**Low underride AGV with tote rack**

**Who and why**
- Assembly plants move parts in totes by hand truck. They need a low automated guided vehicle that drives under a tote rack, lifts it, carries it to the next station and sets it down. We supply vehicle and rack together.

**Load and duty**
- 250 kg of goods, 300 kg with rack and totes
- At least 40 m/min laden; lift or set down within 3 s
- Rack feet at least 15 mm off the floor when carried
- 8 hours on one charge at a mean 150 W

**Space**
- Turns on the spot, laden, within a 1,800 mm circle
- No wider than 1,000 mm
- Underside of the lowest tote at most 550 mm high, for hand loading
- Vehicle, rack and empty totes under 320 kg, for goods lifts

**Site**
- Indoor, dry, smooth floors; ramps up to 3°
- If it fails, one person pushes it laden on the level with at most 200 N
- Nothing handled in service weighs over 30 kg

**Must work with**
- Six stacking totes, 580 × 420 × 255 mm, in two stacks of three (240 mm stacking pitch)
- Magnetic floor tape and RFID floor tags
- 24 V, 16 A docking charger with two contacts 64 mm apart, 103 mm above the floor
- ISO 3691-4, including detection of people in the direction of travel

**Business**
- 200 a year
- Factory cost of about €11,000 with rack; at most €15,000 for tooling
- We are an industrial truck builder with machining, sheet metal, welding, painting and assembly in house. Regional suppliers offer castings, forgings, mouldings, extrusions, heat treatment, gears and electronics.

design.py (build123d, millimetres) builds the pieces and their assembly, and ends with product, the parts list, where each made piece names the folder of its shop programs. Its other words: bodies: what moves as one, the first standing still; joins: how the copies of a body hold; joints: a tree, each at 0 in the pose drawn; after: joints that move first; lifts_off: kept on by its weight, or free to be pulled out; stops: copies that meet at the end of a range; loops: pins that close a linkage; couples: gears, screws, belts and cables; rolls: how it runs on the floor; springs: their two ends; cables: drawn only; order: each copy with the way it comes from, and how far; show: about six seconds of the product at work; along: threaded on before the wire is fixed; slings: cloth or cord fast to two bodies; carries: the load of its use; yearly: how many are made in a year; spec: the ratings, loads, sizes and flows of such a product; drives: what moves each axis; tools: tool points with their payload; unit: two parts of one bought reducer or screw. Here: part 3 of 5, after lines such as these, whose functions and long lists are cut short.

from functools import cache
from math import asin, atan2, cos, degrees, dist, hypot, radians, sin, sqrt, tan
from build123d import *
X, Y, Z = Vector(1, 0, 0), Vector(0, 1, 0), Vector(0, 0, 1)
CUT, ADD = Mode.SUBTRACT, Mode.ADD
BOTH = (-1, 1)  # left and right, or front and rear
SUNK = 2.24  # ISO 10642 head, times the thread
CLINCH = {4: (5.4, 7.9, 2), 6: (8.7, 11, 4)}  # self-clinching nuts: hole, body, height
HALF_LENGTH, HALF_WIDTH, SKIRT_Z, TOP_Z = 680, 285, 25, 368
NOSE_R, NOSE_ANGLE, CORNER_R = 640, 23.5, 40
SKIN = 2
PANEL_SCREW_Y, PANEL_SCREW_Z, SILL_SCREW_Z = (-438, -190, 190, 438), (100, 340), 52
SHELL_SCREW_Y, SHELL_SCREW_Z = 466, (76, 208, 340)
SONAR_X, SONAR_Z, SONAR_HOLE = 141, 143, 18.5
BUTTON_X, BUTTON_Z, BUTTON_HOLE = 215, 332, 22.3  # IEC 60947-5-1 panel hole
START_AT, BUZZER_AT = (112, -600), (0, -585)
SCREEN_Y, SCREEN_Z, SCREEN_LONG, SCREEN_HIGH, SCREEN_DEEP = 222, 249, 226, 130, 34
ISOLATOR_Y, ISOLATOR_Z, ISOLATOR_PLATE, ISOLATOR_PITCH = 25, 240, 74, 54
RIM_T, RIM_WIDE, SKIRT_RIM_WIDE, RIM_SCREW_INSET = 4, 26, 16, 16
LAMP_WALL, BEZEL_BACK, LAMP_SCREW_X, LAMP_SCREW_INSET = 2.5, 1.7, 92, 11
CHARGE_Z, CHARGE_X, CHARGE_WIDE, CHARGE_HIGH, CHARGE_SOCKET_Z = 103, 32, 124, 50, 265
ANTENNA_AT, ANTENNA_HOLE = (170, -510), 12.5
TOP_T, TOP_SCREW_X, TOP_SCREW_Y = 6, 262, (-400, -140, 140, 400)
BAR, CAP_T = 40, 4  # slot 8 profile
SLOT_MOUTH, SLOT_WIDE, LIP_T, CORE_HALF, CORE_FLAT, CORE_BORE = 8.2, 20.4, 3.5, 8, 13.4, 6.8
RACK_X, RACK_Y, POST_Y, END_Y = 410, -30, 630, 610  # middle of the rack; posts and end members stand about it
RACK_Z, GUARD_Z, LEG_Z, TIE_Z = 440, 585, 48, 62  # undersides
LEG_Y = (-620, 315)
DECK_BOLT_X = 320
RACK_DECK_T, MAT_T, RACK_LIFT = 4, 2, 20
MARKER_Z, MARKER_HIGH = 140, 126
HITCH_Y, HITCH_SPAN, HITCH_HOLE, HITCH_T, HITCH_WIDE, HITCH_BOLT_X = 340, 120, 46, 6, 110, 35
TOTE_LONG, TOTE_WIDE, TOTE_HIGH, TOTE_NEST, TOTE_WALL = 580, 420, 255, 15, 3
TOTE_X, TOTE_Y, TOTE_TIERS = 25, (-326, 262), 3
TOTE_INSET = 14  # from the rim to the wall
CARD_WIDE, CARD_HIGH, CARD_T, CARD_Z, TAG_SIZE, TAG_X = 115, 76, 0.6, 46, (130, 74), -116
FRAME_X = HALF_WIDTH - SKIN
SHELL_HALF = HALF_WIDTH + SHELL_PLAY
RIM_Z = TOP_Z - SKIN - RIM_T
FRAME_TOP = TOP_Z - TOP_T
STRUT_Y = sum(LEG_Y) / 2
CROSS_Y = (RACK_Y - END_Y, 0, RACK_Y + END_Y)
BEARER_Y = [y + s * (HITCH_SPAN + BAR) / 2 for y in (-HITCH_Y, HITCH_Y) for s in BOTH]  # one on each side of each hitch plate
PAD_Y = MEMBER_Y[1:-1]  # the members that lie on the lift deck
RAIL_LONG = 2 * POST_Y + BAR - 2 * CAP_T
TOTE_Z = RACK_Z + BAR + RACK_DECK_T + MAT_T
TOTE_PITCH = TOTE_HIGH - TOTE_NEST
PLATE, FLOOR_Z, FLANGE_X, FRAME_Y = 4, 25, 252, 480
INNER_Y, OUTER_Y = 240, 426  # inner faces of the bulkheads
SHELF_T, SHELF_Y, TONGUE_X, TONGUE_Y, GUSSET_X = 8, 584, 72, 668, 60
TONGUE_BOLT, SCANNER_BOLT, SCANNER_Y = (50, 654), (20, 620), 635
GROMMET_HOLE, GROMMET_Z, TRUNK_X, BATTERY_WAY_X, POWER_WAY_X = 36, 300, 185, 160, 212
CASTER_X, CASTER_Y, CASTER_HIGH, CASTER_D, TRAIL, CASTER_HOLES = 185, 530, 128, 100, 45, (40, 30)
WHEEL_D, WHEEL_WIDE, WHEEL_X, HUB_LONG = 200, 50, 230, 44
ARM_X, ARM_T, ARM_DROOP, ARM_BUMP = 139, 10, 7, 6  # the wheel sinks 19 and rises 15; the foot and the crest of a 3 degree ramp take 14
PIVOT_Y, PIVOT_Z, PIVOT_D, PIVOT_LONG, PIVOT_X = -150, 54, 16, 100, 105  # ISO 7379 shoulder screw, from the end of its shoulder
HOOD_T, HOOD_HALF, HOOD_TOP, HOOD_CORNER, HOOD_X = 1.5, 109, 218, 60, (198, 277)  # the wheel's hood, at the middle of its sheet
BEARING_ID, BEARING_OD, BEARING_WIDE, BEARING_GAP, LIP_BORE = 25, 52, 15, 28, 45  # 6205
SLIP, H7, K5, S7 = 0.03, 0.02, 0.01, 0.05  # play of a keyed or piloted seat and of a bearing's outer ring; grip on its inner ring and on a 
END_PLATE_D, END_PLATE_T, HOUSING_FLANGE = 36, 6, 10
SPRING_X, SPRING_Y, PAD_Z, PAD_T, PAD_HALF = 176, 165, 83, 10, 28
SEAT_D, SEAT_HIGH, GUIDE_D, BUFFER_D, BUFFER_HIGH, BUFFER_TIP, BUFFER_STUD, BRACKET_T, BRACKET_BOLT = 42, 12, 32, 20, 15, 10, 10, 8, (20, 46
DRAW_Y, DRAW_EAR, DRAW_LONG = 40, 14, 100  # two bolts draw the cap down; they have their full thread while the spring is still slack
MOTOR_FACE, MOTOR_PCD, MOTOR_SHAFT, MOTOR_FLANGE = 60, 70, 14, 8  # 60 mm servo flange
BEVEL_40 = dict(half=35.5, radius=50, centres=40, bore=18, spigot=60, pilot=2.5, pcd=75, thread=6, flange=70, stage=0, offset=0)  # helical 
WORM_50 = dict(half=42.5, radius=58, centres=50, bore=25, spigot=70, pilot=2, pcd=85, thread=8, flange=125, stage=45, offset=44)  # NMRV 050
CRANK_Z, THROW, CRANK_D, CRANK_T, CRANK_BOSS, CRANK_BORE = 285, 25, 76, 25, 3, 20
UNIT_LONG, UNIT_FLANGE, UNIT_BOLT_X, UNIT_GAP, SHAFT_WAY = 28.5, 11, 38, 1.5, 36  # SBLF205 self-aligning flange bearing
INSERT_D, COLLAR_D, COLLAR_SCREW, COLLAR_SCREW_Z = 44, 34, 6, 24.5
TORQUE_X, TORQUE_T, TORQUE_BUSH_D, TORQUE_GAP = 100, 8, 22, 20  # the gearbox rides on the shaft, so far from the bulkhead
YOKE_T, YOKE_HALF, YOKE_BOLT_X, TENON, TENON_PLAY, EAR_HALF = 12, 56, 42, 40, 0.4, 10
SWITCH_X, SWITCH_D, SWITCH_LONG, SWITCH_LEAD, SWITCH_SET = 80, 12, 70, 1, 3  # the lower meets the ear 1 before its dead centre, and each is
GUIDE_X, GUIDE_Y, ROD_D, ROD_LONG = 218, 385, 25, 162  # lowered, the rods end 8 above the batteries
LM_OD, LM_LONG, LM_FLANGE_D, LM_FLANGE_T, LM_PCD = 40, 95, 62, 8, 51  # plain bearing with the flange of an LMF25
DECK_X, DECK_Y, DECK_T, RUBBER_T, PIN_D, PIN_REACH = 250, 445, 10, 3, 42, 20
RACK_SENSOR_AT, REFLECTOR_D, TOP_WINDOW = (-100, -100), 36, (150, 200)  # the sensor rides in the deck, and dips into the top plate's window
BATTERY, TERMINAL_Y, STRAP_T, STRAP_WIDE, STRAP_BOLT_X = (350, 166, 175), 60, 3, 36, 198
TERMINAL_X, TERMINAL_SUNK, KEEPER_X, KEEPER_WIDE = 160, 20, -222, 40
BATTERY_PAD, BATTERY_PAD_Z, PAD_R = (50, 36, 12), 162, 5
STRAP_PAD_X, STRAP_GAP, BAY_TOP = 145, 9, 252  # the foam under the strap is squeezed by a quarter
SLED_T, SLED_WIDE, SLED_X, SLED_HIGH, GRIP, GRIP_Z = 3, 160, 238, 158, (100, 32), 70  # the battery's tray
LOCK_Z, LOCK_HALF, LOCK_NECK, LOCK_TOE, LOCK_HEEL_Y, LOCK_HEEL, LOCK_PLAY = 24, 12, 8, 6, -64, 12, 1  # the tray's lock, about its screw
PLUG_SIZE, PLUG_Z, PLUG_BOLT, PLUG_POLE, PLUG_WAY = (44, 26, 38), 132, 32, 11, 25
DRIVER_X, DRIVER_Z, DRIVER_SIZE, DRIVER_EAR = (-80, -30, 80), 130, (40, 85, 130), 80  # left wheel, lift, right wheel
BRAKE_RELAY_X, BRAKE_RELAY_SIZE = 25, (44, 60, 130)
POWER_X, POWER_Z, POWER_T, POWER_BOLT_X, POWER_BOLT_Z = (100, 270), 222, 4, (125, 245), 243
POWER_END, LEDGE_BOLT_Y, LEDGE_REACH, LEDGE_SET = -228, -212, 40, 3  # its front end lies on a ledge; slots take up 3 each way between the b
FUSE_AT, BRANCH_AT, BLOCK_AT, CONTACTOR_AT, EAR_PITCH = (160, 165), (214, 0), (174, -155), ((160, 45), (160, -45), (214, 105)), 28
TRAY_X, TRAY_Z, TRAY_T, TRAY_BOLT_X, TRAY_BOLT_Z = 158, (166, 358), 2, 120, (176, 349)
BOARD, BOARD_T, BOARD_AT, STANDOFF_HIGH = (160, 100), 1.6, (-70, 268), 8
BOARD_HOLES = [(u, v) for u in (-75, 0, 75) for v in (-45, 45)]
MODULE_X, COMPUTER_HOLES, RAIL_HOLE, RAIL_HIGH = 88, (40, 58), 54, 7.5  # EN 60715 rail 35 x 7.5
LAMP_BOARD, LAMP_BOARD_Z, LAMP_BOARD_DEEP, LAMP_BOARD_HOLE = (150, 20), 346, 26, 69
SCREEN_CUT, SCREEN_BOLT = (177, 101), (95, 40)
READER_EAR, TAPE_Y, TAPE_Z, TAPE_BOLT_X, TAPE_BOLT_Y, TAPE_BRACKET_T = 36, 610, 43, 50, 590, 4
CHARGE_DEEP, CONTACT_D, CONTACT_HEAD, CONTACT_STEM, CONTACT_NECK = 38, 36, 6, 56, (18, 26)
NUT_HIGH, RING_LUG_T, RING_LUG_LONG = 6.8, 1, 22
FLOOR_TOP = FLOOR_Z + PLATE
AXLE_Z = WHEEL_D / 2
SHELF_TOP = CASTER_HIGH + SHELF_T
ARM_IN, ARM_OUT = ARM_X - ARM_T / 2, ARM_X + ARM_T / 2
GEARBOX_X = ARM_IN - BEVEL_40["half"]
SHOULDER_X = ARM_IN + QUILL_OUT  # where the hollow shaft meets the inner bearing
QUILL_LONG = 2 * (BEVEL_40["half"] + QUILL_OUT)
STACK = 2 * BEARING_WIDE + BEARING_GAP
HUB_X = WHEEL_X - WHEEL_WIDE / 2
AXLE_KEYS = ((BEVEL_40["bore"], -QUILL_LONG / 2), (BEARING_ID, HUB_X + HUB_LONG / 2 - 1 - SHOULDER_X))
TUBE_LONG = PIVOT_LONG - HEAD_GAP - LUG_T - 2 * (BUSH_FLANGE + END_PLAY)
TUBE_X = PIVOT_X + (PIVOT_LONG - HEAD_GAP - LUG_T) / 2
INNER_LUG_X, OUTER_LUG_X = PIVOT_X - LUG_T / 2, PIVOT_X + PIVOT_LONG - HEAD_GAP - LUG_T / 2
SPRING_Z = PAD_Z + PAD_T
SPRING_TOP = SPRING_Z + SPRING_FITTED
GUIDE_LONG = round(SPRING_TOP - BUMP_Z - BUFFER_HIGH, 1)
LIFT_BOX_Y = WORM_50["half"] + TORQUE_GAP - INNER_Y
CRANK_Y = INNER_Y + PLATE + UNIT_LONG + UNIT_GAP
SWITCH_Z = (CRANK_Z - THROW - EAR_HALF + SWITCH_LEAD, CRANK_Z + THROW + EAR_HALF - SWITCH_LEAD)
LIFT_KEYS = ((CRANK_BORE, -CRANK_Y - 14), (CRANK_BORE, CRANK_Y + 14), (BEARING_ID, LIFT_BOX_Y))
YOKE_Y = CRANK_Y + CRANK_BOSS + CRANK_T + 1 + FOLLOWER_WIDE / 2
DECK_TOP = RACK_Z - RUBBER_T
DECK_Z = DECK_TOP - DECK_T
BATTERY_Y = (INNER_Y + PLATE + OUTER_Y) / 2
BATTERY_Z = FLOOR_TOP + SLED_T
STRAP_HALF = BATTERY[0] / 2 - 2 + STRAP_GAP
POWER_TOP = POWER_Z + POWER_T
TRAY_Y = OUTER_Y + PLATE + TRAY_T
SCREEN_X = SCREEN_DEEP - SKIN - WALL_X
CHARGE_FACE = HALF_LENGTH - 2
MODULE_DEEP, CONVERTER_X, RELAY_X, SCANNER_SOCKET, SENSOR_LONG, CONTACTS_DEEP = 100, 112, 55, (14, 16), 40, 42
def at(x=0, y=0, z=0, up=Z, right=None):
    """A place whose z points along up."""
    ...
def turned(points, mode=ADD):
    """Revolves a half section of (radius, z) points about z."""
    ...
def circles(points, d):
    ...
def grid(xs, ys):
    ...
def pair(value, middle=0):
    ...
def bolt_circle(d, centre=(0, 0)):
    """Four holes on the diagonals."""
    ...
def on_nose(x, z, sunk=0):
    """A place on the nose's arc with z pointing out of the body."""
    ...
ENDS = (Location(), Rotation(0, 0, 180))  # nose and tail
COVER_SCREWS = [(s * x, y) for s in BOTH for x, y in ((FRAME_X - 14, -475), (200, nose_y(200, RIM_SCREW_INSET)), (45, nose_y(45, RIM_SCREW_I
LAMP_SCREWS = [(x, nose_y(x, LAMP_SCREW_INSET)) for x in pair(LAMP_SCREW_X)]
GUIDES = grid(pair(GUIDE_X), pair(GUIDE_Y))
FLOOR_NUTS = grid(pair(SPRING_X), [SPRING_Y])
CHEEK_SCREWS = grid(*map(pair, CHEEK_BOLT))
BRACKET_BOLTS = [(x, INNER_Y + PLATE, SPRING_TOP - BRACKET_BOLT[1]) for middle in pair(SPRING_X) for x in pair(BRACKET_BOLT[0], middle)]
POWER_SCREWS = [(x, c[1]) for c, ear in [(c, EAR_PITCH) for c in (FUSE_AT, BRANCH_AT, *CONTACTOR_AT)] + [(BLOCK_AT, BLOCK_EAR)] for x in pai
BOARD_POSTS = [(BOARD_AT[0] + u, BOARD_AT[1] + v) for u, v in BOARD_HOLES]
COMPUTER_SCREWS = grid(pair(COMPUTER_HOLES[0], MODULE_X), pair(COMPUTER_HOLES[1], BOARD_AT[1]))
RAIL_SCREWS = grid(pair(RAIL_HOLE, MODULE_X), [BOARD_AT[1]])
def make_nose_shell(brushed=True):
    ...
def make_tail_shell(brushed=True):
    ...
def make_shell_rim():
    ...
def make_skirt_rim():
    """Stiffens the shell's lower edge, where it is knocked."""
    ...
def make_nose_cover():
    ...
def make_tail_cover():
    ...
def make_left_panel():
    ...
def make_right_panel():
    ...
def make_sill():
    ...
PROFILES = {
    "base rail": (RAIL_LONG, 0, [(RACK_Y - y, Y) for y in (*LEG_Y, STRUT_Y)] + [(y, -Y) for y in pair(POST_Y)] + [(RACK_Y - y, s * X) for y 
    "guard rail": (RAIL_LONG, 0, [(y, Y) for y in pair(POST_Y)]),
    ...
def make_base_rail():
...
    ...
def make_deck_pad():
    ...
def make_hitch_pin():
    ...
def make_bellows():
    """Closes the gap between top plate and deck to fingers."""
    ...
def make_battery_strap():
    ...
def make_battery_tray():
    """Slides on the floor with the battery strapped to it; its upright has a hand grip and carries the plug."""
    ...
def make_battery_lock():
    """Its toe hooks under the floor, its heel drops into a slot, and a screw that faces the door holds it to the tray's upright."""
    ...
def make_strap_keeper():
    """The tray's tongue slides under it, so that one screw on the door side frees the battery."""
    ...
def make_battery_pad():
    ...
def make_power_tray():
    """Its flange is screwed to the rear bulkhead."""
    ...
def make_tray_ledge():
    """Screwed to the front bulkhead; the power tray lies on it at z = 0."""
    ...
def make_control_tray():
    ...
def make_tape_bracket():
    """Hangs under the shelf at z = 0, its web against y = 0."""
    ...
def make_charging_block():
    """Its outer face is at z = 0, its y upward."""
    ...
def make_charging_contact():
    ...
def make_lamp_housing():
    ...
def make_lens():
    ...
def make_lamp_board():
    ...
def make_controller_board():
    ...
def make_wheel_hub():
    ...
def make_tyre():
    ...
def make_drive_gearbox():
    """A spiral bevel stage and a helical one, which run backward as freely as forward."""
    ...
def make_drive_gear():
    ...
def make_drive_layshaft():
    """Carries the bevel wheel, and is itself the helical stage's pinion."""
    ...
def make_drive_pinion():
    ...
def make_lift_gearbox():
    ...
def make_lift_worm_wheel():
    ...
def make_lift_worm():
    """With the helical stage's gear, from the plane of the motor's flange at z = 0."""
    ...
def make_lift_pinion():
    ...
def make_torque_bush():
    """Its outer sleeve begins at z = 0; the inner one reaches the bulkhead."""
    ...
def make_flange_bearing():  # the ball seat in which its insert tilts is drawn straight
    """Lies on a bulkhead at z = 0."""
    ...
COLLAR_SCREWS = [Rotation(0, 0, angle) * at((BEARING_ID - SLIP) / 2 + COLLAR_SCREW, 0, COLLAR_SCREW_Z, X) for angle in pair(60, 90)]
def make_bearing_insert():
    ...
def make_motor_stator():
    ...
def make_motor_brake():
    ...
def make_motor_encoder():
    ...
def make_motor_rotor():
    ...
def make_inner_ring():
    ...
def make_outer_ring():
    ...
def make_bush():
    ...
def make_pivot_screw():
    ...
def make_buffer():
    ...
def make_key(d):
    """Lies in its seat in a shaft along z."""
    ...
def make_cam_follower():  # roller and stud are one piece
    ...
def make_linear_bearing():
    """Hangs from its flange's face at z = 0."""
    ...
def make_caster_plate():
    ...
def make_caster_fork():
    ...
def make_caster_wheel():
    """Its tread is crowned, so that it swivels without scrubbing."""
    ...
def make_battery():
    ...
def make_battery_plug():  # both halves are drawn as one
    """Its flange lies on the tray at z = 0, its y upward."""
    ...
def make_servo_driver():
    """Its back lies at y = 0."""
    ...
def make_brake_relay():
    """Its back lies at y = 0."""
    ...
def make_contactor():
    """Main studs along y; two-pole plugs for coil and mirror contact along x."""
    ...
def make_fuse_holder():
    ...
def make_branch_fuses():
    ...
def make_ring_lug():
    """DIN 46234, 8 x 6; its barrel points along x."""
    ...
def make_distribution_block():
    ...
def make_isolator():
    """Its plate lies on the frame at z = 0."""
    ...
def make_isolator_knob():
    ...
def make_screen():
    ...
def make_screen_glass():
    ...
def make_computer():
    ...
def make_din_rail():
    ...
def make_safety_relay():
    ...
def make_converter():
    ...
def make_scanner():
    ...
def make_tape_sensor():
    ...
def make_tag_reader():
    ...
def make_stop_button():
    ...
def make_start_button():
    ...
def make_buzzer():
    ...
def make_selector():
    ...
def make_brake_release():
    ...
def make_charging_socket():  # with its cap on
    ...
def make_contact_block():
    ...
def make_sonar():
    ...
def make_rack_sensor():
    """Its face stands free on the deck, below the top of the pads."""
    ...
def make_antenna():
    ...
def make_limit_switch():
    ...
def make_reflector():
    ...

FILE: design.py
def make_grommet():
    r, m = GROMMET_HOLE / 2, PLATE / 2
    side = [(r, m), (r + 3, m), (r + 3, m + 1), (r + 1, m + 2.5), (r - 2, m + 2.5), (r - 3, m + 1)]
    with BuildPart() as grommet:
        turned([(a, -b) for a, b in side[::-1]] + side)
    return grommet.part


# ---------------------------------------------------------------- fasteners


def hex_socket(z, flats, deep):
    with BuildSketch(Plane.XY.offset(z), mode=Mode.PRIVATE) as hexagon:
        RegularPolygon(flats / 2, 6, major_radius=False)
    extrude(hexagon.sketch, -deep, mode=CUT)


def shank(d, length):
    tip = min(0.6, 0.12 * d)
    return [(0, -length), (d / 2 - tip, -length), (d / 2, tip - length)]


@cache
def make_cap_screw(d, length):  # ISO 4762
    head, flats = {3: (5.5, 2.5), 4: (7, 3), 5: (8.5, 4), 6: (10, 5), 8: (13, 6), 10: (16, 8)}[d]
    with BuildPart() as screw:
        turned(shank(d, length) + [(d / 2, 0), (head / 2, 0), (head / 2, 0.9 * d), (head / 2 - 0.1 * d, d), (0, d)])
        hex_socket(d, flats, 0.55 * d)
    return screw.part


@cache
def make_button_screw(d, length):  # ISO 7380
    head, flats = {4: (7.6, 2.5), 6: (10.5, 4), 8: (14, 5)}[d]
    high = 0.55 * d
    with BuildPart() as screw:
        turned(shank(d, length) + [(d / 2, 0), (head / 2, 0), (head / 2, 0.15 * high), (0.45 * head, 0.4 * high), (0.62 * flats, high), (0, high)])
        hex_socket(high, flats, 0.6 * high)
    return screw.part


@cache
def make_sunk_screw(d, length):  # ISO 10642
    with BuildPart() as screw:
        turned(shank(d, length) + [(d / 2, (1 - SUNK) * d / 2), (SUNK * d / 2, 0), (0, 0)])
        hex_socket(0, {4: 2.5, 6: 4, 8: 5, 10: 6}[d], 0.4 * d)
    return screw.part


def make_hex_bolt(d, length):  # ISO 4017, threaded up to its head
    flats, high = {8: (13, 5.3)}[d]
    with BuildPart() as bolt:
        turned(shank(d, length) + [(d / 2, 0), (0, 0)])
        with BuildSketch():
            RegularPolygon(flats / 2, 6, major_radius=False)
        extrude(amount=high)
    return bolt.part


def make_set_screw(d, length):  # ISO 4026
    with BuildPart() as screw:
        turned(shank(d, length) + [(d / 2, 0), (0, 0)])
        hex_socket(0, d / 2, 0.75 * d)
    return screw.part


def make_tapping_screw():
    with BuildPart() as screw:
        turned([(0, -9.5), (0.3, -9.5), (1.45, -7.2), (1.45, 0), (2.75, 0), (2.75, 1.4), (1.8, 2.4), (0, 2.4)])
    return screw.part


@cache
def make_nut(d, flats, high):
    with BuildPart() as nut:
        with BuildSketch():
            RegularPolygon(flats / 2, 6, major_radius=False)
            circles([(0, 0)], d)
        extrude(amount=high)
    return nut.part


def make_clinch_nut(d):
    hole, body, high = CLINCH[d]
    with BuildPart() as nut:
        turned([(d / 2, -0.9), (hole / 2, -0.9), (hole / 2, 0), (body / 2, 0), (body / 2, high), (d / 2, high)])
    return nut.part


def make_standoff():
    return ring(4.2, 3, STANDOFF_HIGH, 0)


# ---------------------------------------------------------------- where the copies stand


def outward(s, x, y=0, z=AXLE_Z):
    """On the side s, with z pointing to that flank and y upward."""
    return at(s * x, y, z, s * X, s * Y)


def endward(s, y, x=0, z=CRANK_Z):
    """At the end s, with z pointing to that end and y upward."""
    return at(x, s * y, z, s * Y, -s * X)


def on(place, points, z=0):
    return [place * Pos(u, v, z) for u, v in points]


def inside_nose(x, z, flats):
    """Where a nut of that width bears on the hollow side of the nose."""
    return on_nose(x, z, SKIN + flats**2 / 8 / NOSE_R)


def lying(x, y, z):
    return at(x, y, z + BAR / 2, -Y)


def bolts_of(place, name, wanted=lambda side: True):
    return [place * at(*(Z * along + side * CORE_HALF), up=side) for along, side in PROFILES[name][2] if wanted(side)]


FLIP = Rotation(180, 0, 0)
NOSE, TAIL = ENDS
CASTERS = grid(pair(CASTER_X), pair(CASTER_Y))
CASTER_SCREWS = [at(x + u, y + v, CASTER_HIGH - 4, -Z) for x, y in CASTERS for u, v in grid(*map(pair, CASTER_HOLES))]
DRIVE_BOXES = [at(s * GEARBOX_X, 0, AXLE_Z, -X, -Y) for s in BOTH]
LAYSHAFTS = [box * Pos(0, BEVEL_40["centres"]) for box in DRIVE_BOXES]
LIFT_BOX = at(0, LIFT_BOX_Y, CRANK_Z, -Y, -X)
LIFT_SHAFT = endward(1, 0)
MOTORS = [at(s * GEARBOX_X, -BEVEL_40["flange"], AXLE_Z + BEVEL_40["centres"], Y, -s * Z) for s in BOTH]
MOTORS += [at(-WORM_50["flange"], LIFT_BOX_Y + WORM_50["offset"], CRANK_Z - WORM_50["centres"], X, -Z)]
LIFT_WORM = Pos(0, -WORM_50["offset"]) * MOTORS[2]
TORQUE_ARM = at(0, TORQUE_GAP - INNER_Y, CRANK_Z, -Y)
MOTOR_SCREWS = [p * FLIP for motor in MOTORS for p in on(motor, bolt_circle(MOTOR_PCD), -MOTOR_FLANGE)]
AXLES = [outward(s, SHOULDER_X) for s in BOTH]
BEARINGS = [outward(s, SHOULDER_X + x) for s in BOTH for x in (0, STACK - BEARING_WIDE)]
END_PLATES = [p for s in BOTH for p in (outward(s, SHOULDER_X - QUILL_LONG) * FLIP, outward(s, HUB_X + HUB_LONG))]
BUSHES = [at(s * TUBE_X + e * s * TUBE_LONG / 2, PIVOT_Y, PIVOT_Z, e * s * X) for s in BOTH for e in BOTH]
HOUSING_SCREWS = [p for s in BOTH for p in on(outward(s, ARM_OUT), bolt_circle(BEVEL_40["pcd"]), HOUSING_FLANGE)]
SPRINGS = [at(x, SPRING_Y) for x in pair(SPRING_X)]
FLANGE_BEARINGS = [endward(s, INNER_Y + PLATE) for s in BOTH]
INSERT_SCREWS = [unit * p for unit in FLANGE_BEARINGS for p in COLLAR_SCREWS]
LIFT_SCREWS = [p for unit in FLANGE_BEARINGS for p in on(unit, grid(pair(UNIT_BOLT_X), [0]), UNIT_FLANGE)]
CRANKS = [endward(s, CRANK_Y) for s in BOTH]
SWITCHES = [endward(-1, YOKE_Y - YOKE_T / 2 - 2 - SWITCH_LONG, SWITCH_X, z) for z in SWITCH_Z]
SWITCH_NUTS = [at(SWITCH_X, e * PLATE / 2 - INNER_Y - PLATE / 2, z, e * Y) for z in SWITCH_Z for e in BOTH]
GROMMET_AT = [(-TRUNK_X, s * (y + PLATE / 2)) for y in (INNER_Y, OUTER_Y) for s in BOTH] + grid([BATTERY_WAY_X], pair(INNER_Y + PLATE / 2))
GROMMET_AT += [(POWER_WAY_X, INNER_Y + PLATE / 2), (TRUNK_X, OUTER_Y + PLATE / 2)]
GROMMETS = [at(x, y, GROMMET_Z, Y if y > 0 else -Y) for x, y in GROMMET_AT]
BATTERIES = [at(0, y, BATTERY_Z) for y in pair(BATTERY_Y)]
LOCKS = [at(SLED_X, y, FLOOR_TOP) for y in pair(BATTERY_Y)]
PLUGS = [outward(1, SLED_X, y, FLOOR_TOP + PLUG_Z) for y in pair(BATTERY_Y)]
STRAP_FEET = [battery * at(x) for battery in BATTERIES for x in pair(STRAP_BOLT_X)]
STRAP_PADS = [battery * p for battery in BATTERIES for s in BOTH for p in (at(s * STRAP_PAD_X, 0, BATTERY[2] + STRAP_GAP, -Z), at(s * STRAP_HALF, 0, BATTERY[2] / 2, -s * X, Z))]
*DRIVERS, BRAKE_RELAY = [at(x, INNER_Y, DRIVER_Z) for x in (*DRIVER_X, BRAKE_RELAY_X)]
FUSE, BRANCH, BLOCK, *CONTACTORS = [at(x, y, POWER_TOP) for x, y in (FUSE_AT, BRANCH_AT, BLOCK_AT, *CONTACTOR_AT)]
POWER_TRAY_SCREWS = [at(x, s * (INNER_Y - POWER_T), POWER_BOLT_Z, -s * Y) for s in BOTH for x in POWER_BOLT_X]
TRAYS = [end * at(0, -TRAY_Y, 0, -Y) for end in ENDS]  # their open faces
TRAY_SCREWS = [p for tray in TRAYS for p in on(tray, grid(pair(TRAY_BOLT_X), TRAY_BOLT_Z))]
BOARDS = [tray * Pos(*BOARD_AT, STANDOFF_HIGH - TRAY_T) for tray in TRAYS]
COMPUTER = TRAYS[0] * Pos(MODULE_X, BOARD_AT[1])
RAIL, CONVERTER, RELAY = [TRAYS[1] * Pos(x, BOARD_AT[1]) for x in (MODULE_X, CONVERTER_X, RELAY_X)]
SCREEN = at(SCREEN_X, SCREEN_Y, SCREEN_Z, -X, -Y)
ISOLATOR = outward(-1, FRAME_X, ISOLATOR_Y, ISOLATOR_Z)
SCANNERS = [end * at(0, -SCANNER_Y, SHELF_TOP) for end in ENDS]
TAPE_SENSOR = at(0, TAPE_Y, TAPE_Z)
CHARGE_SOCKET = TAIL * on_nose(-BUTTON_X, CHARGE_SOCKET_Z)
CHARGER = endward(1, CHARGE_FACE, z=CHARGE_Z)
RING_LUGS = [at(-s * CHARGE_X, CHARGE_FACE - CHARGE_DEEP - NUT_HIGH, CHARGE_Z, -Y, -s * X) for s in BOTH]
LAMP_BOARDS = [end * at(0, LAMP_BOARD_DEEP - HALF_LENGTH, LAMP_BOARD_Z, -Y) for end in ENDS]
SONARS = [(end, x) for end in ENDS for x in pair(SONAR_X)]
START, BUZZER, ANTENNA = [at(x, y, TOP_Z) for x, y in (START_AT, BUZZER_AT, ANTENNA_AT)]
RACK_SENSOR = at(*RACK_SENSOR_AT, DECK_TOP)
CONTACT_BLOCKS = [end * inside_nose(x, BUTTON_Z, 30) for end, x in ((NOSE, BUTTON_X), (TAIL, BUTTON_X), (NOSE, -BUTTON_X))] + [START * Pos(0, 0, -SKIN), TAIL * inside_nose(-BUTTON_X, BUTTON_Z, 30)]
SHELL_SCREWS = [outward(s, SHELL_HALF, e * SHELL_SCREW_Y, z) for e in BOTH for s in BOTH for z in SHELL_SCREW_Z]
PANEL_SCREWS = [outward(s, HALF_WIDTH, y, z) for s in BOTH for y, z in grid(PANEL_SCREW_Y, (*PANEL_SCREW_Z, SILL_SCREW_Z))]
BASE_RAILS = [lying(x, RACK_Y, RACK_Z) for x in pair(RACK_X)]
GUARD_RAILS = [lying(x, RACK_Y, GUARD_Z) for x in pair(RACK_X)]
TIE_RAILS = [lying(x, STRUT_Y, TIE_Z) for x in pair(RACK_X)]
LEGS = [at(x, LEG_Y[k], (RACK_Z + LEG_Z) / 2, right=s * X) for x in pair(RACK_X) for k, s in enumerate(BOTH)]
CROSS_BOLTS = [p for s, rail in zip(BOTH, BASE_RAILS) for p in bolts_of(rail, "base rail", lambda side: side == s * X)]
LEG_BOLTS = [p for rail in BASE_RAILS for p in bolts_of(rail, "base rail", lambda side: side == Y)]
POST_BOLTS = [p for rail in BASE_RAILS for p in bolts_of(rail, "base rail", lambda side: side == -Y)]
GUARD_BOLTS = [p for rail in GUARD_RAILS for p in bolts_of(rail, "guard rail")]
TIE_BOLTS = [p for leg in LEGS for p in bolts_of(leg, "leg")] + [p for rail in TIE_RAILS for p in bolts_of(rail, "tie rail")]
BEARERS = [at(0, y, RACK_Z + BAR / 2, X, s * Y) for y, s in zip(BEARER_Y, BOTH * 2)]
HITCH_BOLTS = [p for bearer in BEARERS for p in bolts_of(bearer, "bearer")]
DECK_SLOTS = [at(x, y, RACK_Z + BAR, right=Y) for x, y in grid(pair(DECK_BOLT_X), PAD_Y)]
CAPS = [at(x, RACK_Y + s * RAIL_LONG / 2, z + BAR / 2, s * Y) for z in (RACK_Z, GUARD_Z) for x in pair(RACK_X) for s in BOTH]
TOTES = [at(TOTE_X, y, TOTE_Z + tier * TOTE_PITCH) for y in TOTE_Y for tier in range(TOTE_TIERS)]


def copies_at(part, places):
    return [place * part for place in places]


if __name__ == "__main__":
    assembly = Compound(children=[
        at(z=FLOOR_Z) * make_floor(),  # Floor-1
        Location() * make_left_frame(),  # Left frame-1
        Location() * make_right_frame(),  # Right frame-1
        at(y=-INNER_Y - PLATE / 2) * make_front_bulkhead(),  # Front bulkhead-1
        at(y=INNER_Y + PLATE / 2) * make_rear_bulkhead(),  # Rear bulkhead-1
        *copies_at(make_end_bulkhead(), [at(y=y) for y in pair(OUTER_Y + PLATE / 2)]),  # End bulkhead
        *copies_at(make_caster_shelf(), [end * at(z=CASTER_HIGH) for end in ENDS]),  # Caster shelf
        *copies_at(make_gusset(), [end * at(x, -OUTER_Y - PLATE, CASTER_HIGH) for end in ENDS for x in pair(GUSSET_X)]),  # Gusset
        *copies_at(make_inner_lug(), [at(x, PIVOT_Y, PIVOT_Z) for x in pair(INNER_LUG_X)]),  # Inner lug
        *copies_at(make_outer_lug(), [at(x, PIVOT_Y, PIVOT_Z) for x in pair(OUTER_LUG_X)]),  # Outer lug
        SCREEN * make_screen_pocket(),  # Screen pocket-1
        *copies_at(make_strap_keeper(), [at(KEEPER_X, y, FLOOR_TOP) for y in pair(BATTERY_Y)]),  # Strap keeper
        *copies_at(make_clinch_nut(6), [at(x, y, FLOOR_Z, -Z) for x, y in FLOOR_NUTS]),  # Floor nut
        *copies_at(make_clinch_nut(6), [at(x, y, FRAME_TOP - PLATE, -Z) for x, y in grid(pair(TOP_SCREW_X), TOP_SCREW_Y)]),  # Frame nut
        *copies_at(make_grommet(), GROMMETS),  # Grommet
        *copies_at(make_caster_plate(), [at(x, y) for x, y in CASTERS]),  # Caster plate
        *copies_at(make_caster_fork(), [at(x, y, right=-X) for x, y in CASTERS]),  # Caster fork
        *copies_at(make_caster_wheel(), [at(x, y - TRAIL, CASTER_D / 2, X) for x, y in CASTERS]),  # Caster wheel
        *copies_at(make_cap_screw(8, 12), CASTER_SCREWS),  # Caster screw
        *copies_at(make_arm(), [at(x, 0, AXLE_Z) for x in pair(ARM_X)]),  # Arm
        *copies_at(make_pivot_tube(), [outward(s, TUBE_X - TUBE_LONG / 2, PIVOT_Y, PIVOT_Z) for s in BOTH]),  # Pivot tube
        *copies_at(make_bush(), BUSHES),  # Bush
        *copies_at(make_pivot_screw(), [outward(s, PIVOT_X + PIVOT_LONG, PIVOT_Y, PIVOT_Z) for s in BOTH]),  # Pivot screw

        *copies_at(make_spring_pad(), [p * at(z=PAD_Z) for p in SPRINGS]),  # Spring pad
        *copies_at(make_spring_seat(), [p * at(z=SPRING_Z) for p in SPRINGS]),  # Spring seat
        *copies_at(make_sunk_screw(6, 20), [p * at(z=PAD_Z, up=-Z) for p in SPRINGS]),  # Seat screw
        *copies_at(make_spring(), [p * at(z=SPRING_Z) for p in SPRINGS]),  # Spring
        *copies_at(make_spring_guide(), [p * at(z=SPRING_TOP - GUIDE_LONG) for p in SPRINGS]),  # Spring guide
        *copies_at(make_spring_bracket(), [p * at(z=SPRING_TOP) for p in SPRINGS]),  # Spring bracket
        *copies_at(make_spring_cap(), [p * at(z=SPRING_TOP) for p in SPRINGS]),  # Spring cap
        *copies_at(make_hex_bolt(8, DRAW_LONG), [p * at(0, y, SPRING_TOP + BRACKET_T) for p in SPRINGS for y in pair(DRAW_Y)]),  # Draw bolt
        *copies_at(make_button_screw(8, 20), [p * at(z=SPRING_TOP + BRACKET_T) for p in SPRINGS]),  # Guide screw
        *copies_at(make_button_screw(8, 12), [at(*p, Y) for p in BRACKET_BOLTS]),  # Bracket screw
        *copies_at(make_buffer(), [p * q for q in (at(z=FLOOR_TOP), at(z=SPRING_TOP - GUIDE_LONG, up=-Z)) for p in SPRINGS]),  # Buffer
        *copies_at(make_wheel_housing(), [outward(s, ARM_OUT) for s in BOTH]),  # Wheel housing
        *copies_at(make_cap_screw(6, 30), HOUSING_SCREWS),  # Housing screw
        *copies_at(make_inner_ring(), BEARINGS),  # Inner ring
        *copies_at(make_outer_ring(), BEARINGS),  # Outer ring
        *copies_at(make_inner_spacer(), [p * at(z=BEARING_WIDE) for p in AXLES]),  # Inner spacer
        *copies_at(make_outer_spacer(), [p * at(z=BEARING_WIDE) for p in AXLES]),  # Outer spacer
        *copies_at(make_wheel_spacer(), [p * at(z=STACK) for p in AXLES]),  # Wheel spacer
        *copies_at(make_wheel_shaft(), AXLES),  # Wheel shaft
        *copies_at(make_key(BEVEL_40["bore"]), [p * at(z=AXLE_KEYS[0][1]) for p in AXLES]),  # Gearbox key
        *copies_at(make_key(BEARING_ID), [p * at(z=AXLE_KEYS[1][1]) for p in AXLES] + [LIFT_SHAFT * at(z=LIFT_BOX_Y)]),  # Hub key
        *copies_at(make_wheel_hub(), [outward(s, HUB_X) for s in BOTH]),  # Wheel hub
        *copies_at(make_tyre(), [outward(s, HUB_X) for s in BOTH]),  # Tyre
        *copies_at(make_end_plate(), END_PLATES),  # End plate
        *copies_at(make_sunk_screw(8, 20), [p * at(z=END_PLATE_T) for p in END_PLATES]),  # End screw
        *copies_at(make_wheel_hood(), ENDS[::-1]),  # Wheel hood
        *copies_at(make_hood_cheek(), ENDS[::-1]),  # Hood cheek
        *copies_at(make_button_screw(4, 6), on(at(z=FLOOR_TOP + HOOD_T), CHEEK_SCREWS)),  # Hood screw
        *copies_at(make_drive_gearbox(), DRIVE_BOXES),  # Drive gearbox
        *copies_at(make_drive_gear(), DRIVE_BOXES),  # Drive gear
        *copies_at(make_drive_layshaft(), LAYSHAFTS),  # Drive layshaft
        *copies_at(make_drive_pinion(), MOTORS[:2]),  # Drive pinion
        *copies_at(make_motor_stator(), MOTORS),  # Motor stator
        *copies_at(make_motor_rotor(), MOTORS),  # Motor rotor
        *copies_at(make_motor_brake(), MOTORS),  # Motor brake
        *copies_at(make_motor_encoder(), MOTORS),  # Motor encoder
        *copies_at(make_cap_screw(5, 16), MOTOR_SCREWS),  # Motor screw
        LIFT_BOX * make_lift_gearbox(),  # Lift gearbox-1
        LIFT_SHAFT * at(z=LIFT_BOX_Y) * make_lift_worm_wheel(),  # Lift worm wheel-1
        LIFT_WORM * make_lift_worm(),  # Lift worm-1
        MOTORS[2] * make_lift_pinion(),  # Lift pinion-1
        TORQUE_ARM * make_torque_arm(),  # Torque arm-1
        *copies_at(make_button_screw(8, 20), on(TORQUE_ARM, bolt_circle(WORM_50["pcd"]), TORQUE_T)),  # Torque arm screw
        TORQUE_ARM * at(TORQUE_X) * make_torque_bush(),  # Torque bush-1
        TORQUE_ARM * at(TORQUE_X, 0, TORQUE_GAP + PLATE) * make_cap_screw(10, 40),  # Torque bolt-1
        TORQUE_ARM * at(TORQUE_X, 0, -1, -Z) * make_nut(10, 16, 8.4),  # Torque nut-1
        LIFT_SHAFT * make_lift_shaft(),  # Lift shaft-1
        *copies_at(make_flange_bearing(), FLANGE_BEARINGS),  # Flange bearing
        *copies_at(make_bearing_insert(), FLANGE_BEARINGS),  # Bearing insert
        *copies_at(make_set_screw(COLLAR_SCREW, COLLAR_SCREW), INSERT_SCREWS),  # Insert screw
        *copies_at(make_cap_screw(8, 25), LIFT_SCREWS),  # Lift screw
        *copies_at(make_nut(8, 13, NUT_HIGH), [p * at(z=-UNIT_FLANGE - PLATE, up=-Z) for p in LIFT_SCREWS]),  # Lift nut
        *copies_at(make_key(CRANK_BORE), [LIFT_SHAFT * at(z=y) for _, y in LIFT_KEYS[:2]]),  # Crank key
        *copies_at(make_crank(), CRANKS),  # Crank
        *copies_at(make_set_screw(8, 20), [p * at((CRANK_BORE - SLIP) / 2 + 20, 0, CRANK_BOSS + CRANK_T / 2, X) for p in CRANKS]),  # Set screw
        *copies_at(make_cam_follower(), [p * at(0, THROW, CRANK_BOSS + CRANK_T) for p in CRANKS]),  # Cam follower
        *copies_at(make_yoke(), [at(0, y, CRANK_Z + THROW) for y in pair(YOKE_Y)]),  # Yoke
        *copies_at(make_limit_switch(), SWITCHES),  # Limit switch
        *copies_at(make_nut(SWITCH_D, 17, 4), SWITCH_NUTS),  # Switch nut
        at(z=FRAME_TOP) * make_top_plate(),  # Top plate-1
        *copies_at(make_sunk_screw(6, 16), on(at(z=TOP_Z), grid(pair(TOP_SCREW_X), TOP_SCREW_Y))),  # Top screw
        *copies_at(make_linear_bearing(), on(at(z=FRAME_TOP), GUIDES)),  # Linear bearing
        *copies_at(make_cap_screw(5, 14), [at(x, y, FRAME_TOP - LM_FLANGE_T, -Z) for centre in GUIDES for x, y in bolt_circle(LM_PCD, centre)]),  # Flange screw
        *copies_at(make_guide_rod(), on(at(z=DECK_Z - ROD_LONG), GUIDES)),  # Guide rod
        *copies_at(make_sunk_screw(10, 25), on(at(z=DECK_TOP), GUIDES)),  # Rod screw
        at(z=DECK_Z) * make_lift_deck(),  # Lift deck-1
        *copies_at(make_sunk_screw(6, 20), on(at(z=DECK_TOP), grid(pair(YOKE_BOLT_X), pair(YOKE_Y)))),  # Yoke screw
        *copies_at(make_deck_pad(), [at(0, y, DECK_TOP) for y in PAD_Y]),  # Deck pad
        *copies_at(make_hitch_pin(), [at(0, y, DECK_TOP) for y in pair(HITCH_Y)]),  # Hitch pin
        *copies_at(make_sunk_screw(8, 20), [at(0, y, DECK_Z, -Z) for y in pair(HITCH_Y)]),  # Pin screw
        at(z=TOP_Z) * make_bellows(),  # Bellows-1
        *copies_at(make_battery_tray(), [at(0, y, FLOOR_TOP) for y in pair(BATTERY_Y)]),  # Battery tray
        *copies_at(make_battery(), BATTERIES),  # Battery
        *copies_at(make_battery_strap(), BATTERIES),  # Battery strap
        *copies_at(make_battery_pad(), [at(0, middle + s * (OUTER_Y - BATTERY_Y), BATTERY_PAD_Z, -s * Y) for middle in pair(BATTERY_Y) for s in BOTH]),  # Battery pad
        *copies_at(make_battery_pad(), STRAP_PADS),  # Strap pad
        *copies_at(make_sunk_screw(4, 12), [p * at(z=-SLED_T, up=-Z) for p in STRAP_FEET]),  # Strap screw
        *copies_at(make_nut(4, 7, 3.2), [p * at(z=STRAP_T) for p in STRAP_FEET]),  # Strap nut
        *copies_at(make_battery_plug(), PLUGS),  # Battery plug
        *copies_at(make_cap_screw(4, 8), [p for plug in PLUGS for p in on(plug, grid(pair(PLUG_BOLT), [0]), 4)]),  # Plug screw
        *copies_at(make_clinch_nut(6), [p * at(-SLED_T, 0, LOCK_Z, -X) for p in LOCKS]),  # Battery nut
        *copies_at(make_battery_lock(), LOCKS),  # Battery lock
        *copies_at(make_cap_screw(6, 12), [p * at(PLATE, 0, LOCK_Z, X) for p in LOCKS]),  # Battery screw
        *copies_at(make_servo_driver(), DRIVERS),  # Servo driver
        BRAKE_RELAY * make_brake_relay(),  # Brake relay-1
        *copies_at(make_cap_screw(4, 8), [p * at(0, -3, z, -Y) for p in (*DRIVERS, BRAKE_RELAY) for z in pair(DRIVER_EAR)]),  # Driver screw
        at(z=POWER_Z) * make_power_tray(),  # Power tray-1
        at(z=POWER_Z) * make_tray_ledge(),  # Tray ledge-1
        *copies_at(make_button_screw(4, 8), [at(x, LEDGE_BOLT_Y, POWER_TOP) for x in POWER_BOLT_X]),  # Ledge screw
        *copies_at(make_button_screw(4, 8), POWER_TRAY_SCREWS + TRAY_SCREWS),  # Tray screw
        FUSE * make_fuse_holder(),  # Main fuse-1
        BRANCH * make_branch_fuses(),  # Branch fuses-1
        BLOCK * make_distribution_block(),  # Distribution block-1
        *copies_at(make_contactor(), CONTACTORS),  # Contactor
        *copies_at(make_cap_screw(4, 8), on(at(z=POWER_TOP + 4), POWER_SCREWS)),  # Switchgear screw
        ISOLATOR * make_isolator(),  # Isolator-1
        ISOLATOR * at(z=4) * make_isolator_knob(),  # Isolator knob-1
        *copies_at(make_button_screw(4, 8), on(ISOLATOR, grid(*[pair(ISOLATOR_PITCH / 2)] * 2), 4)),  # Isolator screw
        SCREEN * make_screen(),  # Screen-1
        SCREEN * make_screen_glass(),  # Screen glass-1
        *copies_at(make_cap_screw(3, 6), [p * FLIP for p in on(SCREEN, grid(*map(pair, SCREEN_BOLT)), -SKIN)]),  # Screen screw
        *copies_at(make_control_tray(), [end * at(y=TRAY_T - TRAY_Y) for end in ENDS]),  # Control tray
        *copies_at(make_standoff(), [p for tray in TRAYS for p in on(tray, BOARD_POSTS, -TRAY_T)]),  # Standoff
        *copies_at(make_controller_board(), BOARDS),  # Controller board
        *copies_at(make_cap_screw(3, 6), [p for board in BOARDS for p in on(board, BOARD_HOLES, BOARD_T)]),  # Board screw
        COMPUTER * make_computer(),  # Computer-1
        RAIL * make_din_rail(),  # DIN rail-1
        *copies_at(make_clinch_nut(4), [p * FLIP for tray, points in zip(TRAYS, (COMPUTER_SCREWS, RAIL_SCREWS)) for p in on(tray, points, -TRAY_T)]),  # Module nut
        *copies_at(make_button_screw(4, 6), on(TRAYS[0], COMPUTER_SCREWS, 2) + on(TRAYS[1], RAIL_SCREWS, 1)),  # Module screw
        CONVERTER * make_converter(),  # Converter-1
        RELAY * make_safety_relay(),  # Safety relay-1
        *copies_at(make_scanner(), SCANNERS),  # Laser scanner
        *copies_at(make_cap_screw(4, 14), [at(x, y, CASTER_HIGH, -Z) for x, y in grid(*map(pair, SCANNER_BOLT))]),  # Scanner screw
        at(0, TAPE_Y, CASTER_HIGH) * make_tape_bracket(),  # Tape bracket-1
        TAPE_SENSOR * make_tape_sensor(),  # Tape sensor-1
        *copies_at(make_cap_screw(4, 30), [TAPE_SENSOR * at(x, -26, 0, -Y) for x in pair(TAPE_BOLT_X)]),  # Tape screw
        *copies_at(make_cap_screw(6, 16), [at(x, TAPE_BOLT_Y, SHELF_TOP) for x in pair(TONGUE_BOLT[0])]),  # Tongue screw
        *copies_at(make_clinch_nut(6), [at(x, TAPE_BOLT_Y, CASTER_HIGH - TAPE_BRACKET_T, -Z) for x in pair(TONGUE_BOLT[0])]),  # Tongue nut
        *copies_at(make_cap_screw(6, 20), [at(x, TONGUE_BOLT[1], SHELF_TOP) for x in pair(TONGUE_BOLT[0])]),  # Charger screw
        CHARGER * make_charging_block(),  # Charging block-1
        *copies_at(make_charging_contact(), on(CHARGER, grid(pair(CHARGE_X), [0]))),  # Charging contact
        *copies_at(make_nut(8, 13, NUT_HIGH), [p * at(z=z) for z in (-NUT_HIGH, RING_LUG_T) for p in RING_LUGS]),  # Contact nut
        *copies_at(make_ring_lug(), RING_LUGS),  # Ring lug
        at(z=FLOOR_TOP) * make_tag_reader(),  # Tag reader-1
        *copies_at(make_cap_screw(4, 8), [at(0, y, FLOOR_TOP + 4) for y in pair(READER_EAR)]),  # Reader screw
        RACK_SENSOR * make_rack_sensor(),  # Rack sensor-1
        NOSE * make_nose_shell(),  # Nose shell-1
        TAIL * make_tail_shell(),  # Tail shell-1
        *copies_at(make_shell_rim(), [end * at(z=RIM_Z) for end in ENDS]),  # Shell rim
        *copies_at(make_skirt_rim(), [end * at(z=SKIRT_Z) for end in ENDS]),  # Skirt rim
        *copies_at(make_button_screw(4, 6), SHELL_SCREWS),  # Shell screw
        *copies_at(make_lamp_housing(), ENDS),  # Lamp housing
        *copies_at(make_lens(), ENDS),  # Lens
        *copies_at(make_lamp_board(), LAMP_BOARDS),  # Lamp board
        *copies_at(make_tapping_screw(), [p for board in LAMP_BOARDS for p in on(board, grid(pair(LAMP_BOARD_HOLE), [0]), BOARD_T)]),  # Lamp board screw
        *copies_at(make_nut(4, 7, 3.2), [p * FLIP for end in ENDS for p in on(end, LAMP_SCREWS, RIM_Z - LAMP_WALL)]),  # Lamp nut
        *copies_at(make_sunk_screw(4, 12), [p for end in ENDS for p in on(end, LAMP_SCREWS, RIM_Z + RIM_T)]),  # Lamp screw
        *copies_at(make_sonar(), [end * on_nose(x, SONAR_Z) for end, x in SONARS]),  # Ultrasonic sensor
        *copies_at(make_nut(18, 24, 4), [end * inside_nose(x, SONAR_Z, 27.7) * FLIP for end, x in SONARS] + [RACK_SENSOR * at(z=-DECK_T, up=-Z)]),  # Sensor nut
        *copies_at(make_stop_button(), [end * on_nose(BUTTON_X, BUTTON_Z) for end in ENDS]),  # Stop button
        on_nose(-BUTTON_X, BUTTON_Z) * make_selector(),  # Mode selector-1
        TAIL * on_nose(-BUTTON_X, BUTTON_Z) * make_brake_release(),  # Brake release-1
        CHARGE_SOCKET * make_charging_socket(),  # Charging socket-1
        TAIL * inside_nose(-BUTTON_X, CHARGE_SOCKET_Z, 32.3) * FLIP * make_nut(22, 28, 5),  # Socket nut-1
        START * make_start_button(),  # Start button-1
        *copies_at(make_contact_block(), CONTACT_BLOCKS),  # Contact block
        BUZZER * make_buzzer(),  # Buzzer-1
        BUZZER * at(z=-SKIN, up=-Z) * make_nut(22, 28, 5),  # Buzzer nut-1
        ANTENNA * make_antenna(),  # Antenna-1
        ANTENNA * at(z=-SKIN, up=-Z) * make_nut(12, 17, 4),  # Antenna nut-1
        NOSE * at(z=TOP_Z - SKIN) * make_nose_cover(),  # Nose cover-1
        TAIL * at(z=TOP_Z - SKIN) * make_tail_cover(),  # Tail cover-1
        *copies_at(make_button_screw(4, 6), [p for end in ENDS for p in on(end, COVER_SCREWS, TOP_Z)]),  # Cover screw
        at(SKIN / 2 - HALF_WIDTH) * make_left_panel(),  # Left panel-1
        at(HALF_WIDTH - SKIN / 2) * make_right_panel(),  # Right panel-1
        *copies_at(make_sill(), [at(x) for x in pair(HALF_WIDTH - SKIN / 2)]),  # Sill
        *copies_at(make_button_screw(4, 6), PANEL_SCREWS),  # Panel screw
        *copies_at(make_base_rail(), BASE_RAILS),  # Base rail
        *copies_at(make_guard_rail(), GUARD_RAILS),  # Guard rail
        *copies_at(make_tie_rail(), TIE_RAILS),  # Tie rail
        *copies_at(make_cross_member(), [at(0, y, RACK_Z + BAR / 2, X) for y in CROSS_Y]),  # Cross member
        *copies_at(make_bearer(), BEARERS),  # Bearer
        *copies_at(make_post(), on(at(z=(RACK_Z + BAR + GUARD_Z) / 2), grid(pair(RACK_X), pair(POST_Y, RACK_Y)))),  # Post
        *copies_at(make_leg(), LEGS),  # Leg
        *copies_at(make_strut(), [at(x, STRUT_Y, (RACK_Z + TIE_Z + BAR) / 2) for x in pair(RACK_X)]),  # Strut
        *copies_at(make_cap_screw(8, 40), CROSS_BOLTS),  # Cross bolt
        *copies_at(make_cap_screw(8, 40), LEG_BOLTS),  # Leg bolt
        *copies_at(make_cap_screw(8, 40), POST_BOLTS),  # Post bolt
        *copies_at(make_cap_screw(8, 40), GUARD_BOLTS),  # Guard bolt
        *copies_at(make_cap_screw(8, 40), TIE_BOLTS),  # Tie bolt
        *copies_at(make_end_cap(), CAPS),  # End cap
        *copies_at(make_foot(), on(at(z=LEG_Z), grid(pair(RACK_X), LEG_Y))),  # Foot
        *copies_at(make_nut(8, 13, NUT_HIGH), [at(x, y, LEG_Z, -Z) for x, y in grid(pair(RACK_X), LEG_Y)]),  # Foot nut
        *copies_at(make_marker(), [at(x, LEG_Y[0] - BAR / 2, MARKER_Z + MARKER_HIGH / 2, -Y) for x in pair(RACK_X)]),  # Leg reflector
        at(z=RACK_Z + BAR) * make_rack_deck(),  # Rack deck-1
        at(z=RACK_Z + BAR + RACK_DECK_T) * make_deck_mat(),  # Deck mat-1
        *copies_at(make_hitch_plate(), [at(0, y, RACK_Z) for y in pair(HITCH_Y)]),  # Hitch plate
        *copies_at(make_cap_screw(8, 35), HITCH_BOLTS),  # Hitch bolt
        *copies_at(make_slot_nut(), [p * at(z=-LIP_T) for p in DECK_SLOTS]),  # Slot nut
        *copies_at(make_button_screw(6, 12), [p * at(z=RACK_DECK_T) for p in DECK_SLOTS]),  # Slot screw
        at(*RACK_SENSOR_AT, RACK_Z + BAR, -Z) * make_reflector(),  # Deck reflector-1
        *copies_at(make_tote(), TOTES),  # Tote
        *copies_at(make_packing(), [p * at(z=TOTE_NEST + TOTE_WALL) for p in TOTES[TOTE_TIERS - 1::TOTE_TIERS]]),  # Packing
        *copies_at(make_tote_card(), [p * at(0, TOTE_INSET - TOTE_LONG / 2, CARD_Z, -Y) for p in TOTES[:TOTE_TIERS]]),  # Tote card
        TOTES[TOTE_TIERS - 1] * at(TAG_X, -TOTE_LONG / 2, TOTE_HIGH) * make_job_tag(),  # Job tag-1
    ])


# ---------------------------------------------------------------- harness
# Plugs, terminal boots, cable ties and most lugs are left out


def port(place, u=0, v=0, w=0, way=Z):
    """A terminal: its point, and the way that a cable leaves it."""
    point = (place * Pos(u, v, w)).position
    return point, (place * Pos(*(Vector(u, v, w) + way))).position - point


def lead(d, colour, start, end, *via, body="frame"):
    """A cable from terminal to terminal past the corners via, which it takes in arcs."""
    radius = 3.6 * d
    corners = [start[0], start[0] + start[1] * radius * 1.1, *map(Vector, via), end[0] + end[1] * radius * 1.1, end[0]]
    ways = [(b - a).normalized() for a, b in zip(corners, corners[1:])]
    corners = [corners[0], *(p for p, a, b in zip(corners[1:], ways, ways[1:]) if a.dot(b) < 0.9999), corners[-1]]
    ways = [(b - a).normalized() for a, b in zip(corners, corners[1:])]
    need = [0, *(radius * tan(radians(a.get_angle(b)) / 2) for a, b in zip(ways, ways[1:])), 0]
    room = [min(1, ((b - a).length - 1) / (m + n or 1)) for a, b, m, n in zip(corners, corners[1:], need, need[1:])]
    through = [(corners[0], ways[0])]
    for k in range(1, len(corners) - 1):
        cut = need[k] * min(room[k - 1], room[k])
        through += [(corners[k] - ways[k - 1] * cut, ways[k - 1]), (corners[k] + ways[k] * cut, ways[k])]
    through.append((corners[-1], ways[-1]))
    tidy = lambda v, digits: [round(c, digits) for c in v]
    return {"d": d, "finish": f"{colour} rubber", "through": [[body if k < 3 else "frame", tidy(p, 2), tidy(w, 4)] for k, (p, w) in enumerate(through)]}


def duct(angle, radius, corners):
    """A cable's corners in a bundle that runs through the grommets."""
    return [(x + radius * cos(radians(angle)), y, GROMMET_Z + radius * sin(radians(angle))) for x, y in corners]


def left_duct(slot, first=0, last=4):
    """slot: a place round the bundle, or None for its middle."""
    return duct(60 * (slot or 0), 0 if slot is None else 8, [(-TRUNK_X, y - s * 26) for y in (OUTER_Y, INNER_Y, -INNER_Y, -OUTER_Y)[first:last] for s in BOTH])

def right_duct(slot):
    return duct(40 * (slot or 0), 0 if slot is None else 9, [(TRUNK_X, OUTER_Y + 26), (TRUNK_X, GUIDE_Y - LM_OD), (POWER_WAY_X, INNER_Y + 30), (POWER_WAY_X, INNER_Y - 26)])


def above(terminal, z):
    return terminal[0].X, terminal[0].Y, z


def before(terminal, y):
    return terminal[0].X, y, terminal[0].Z
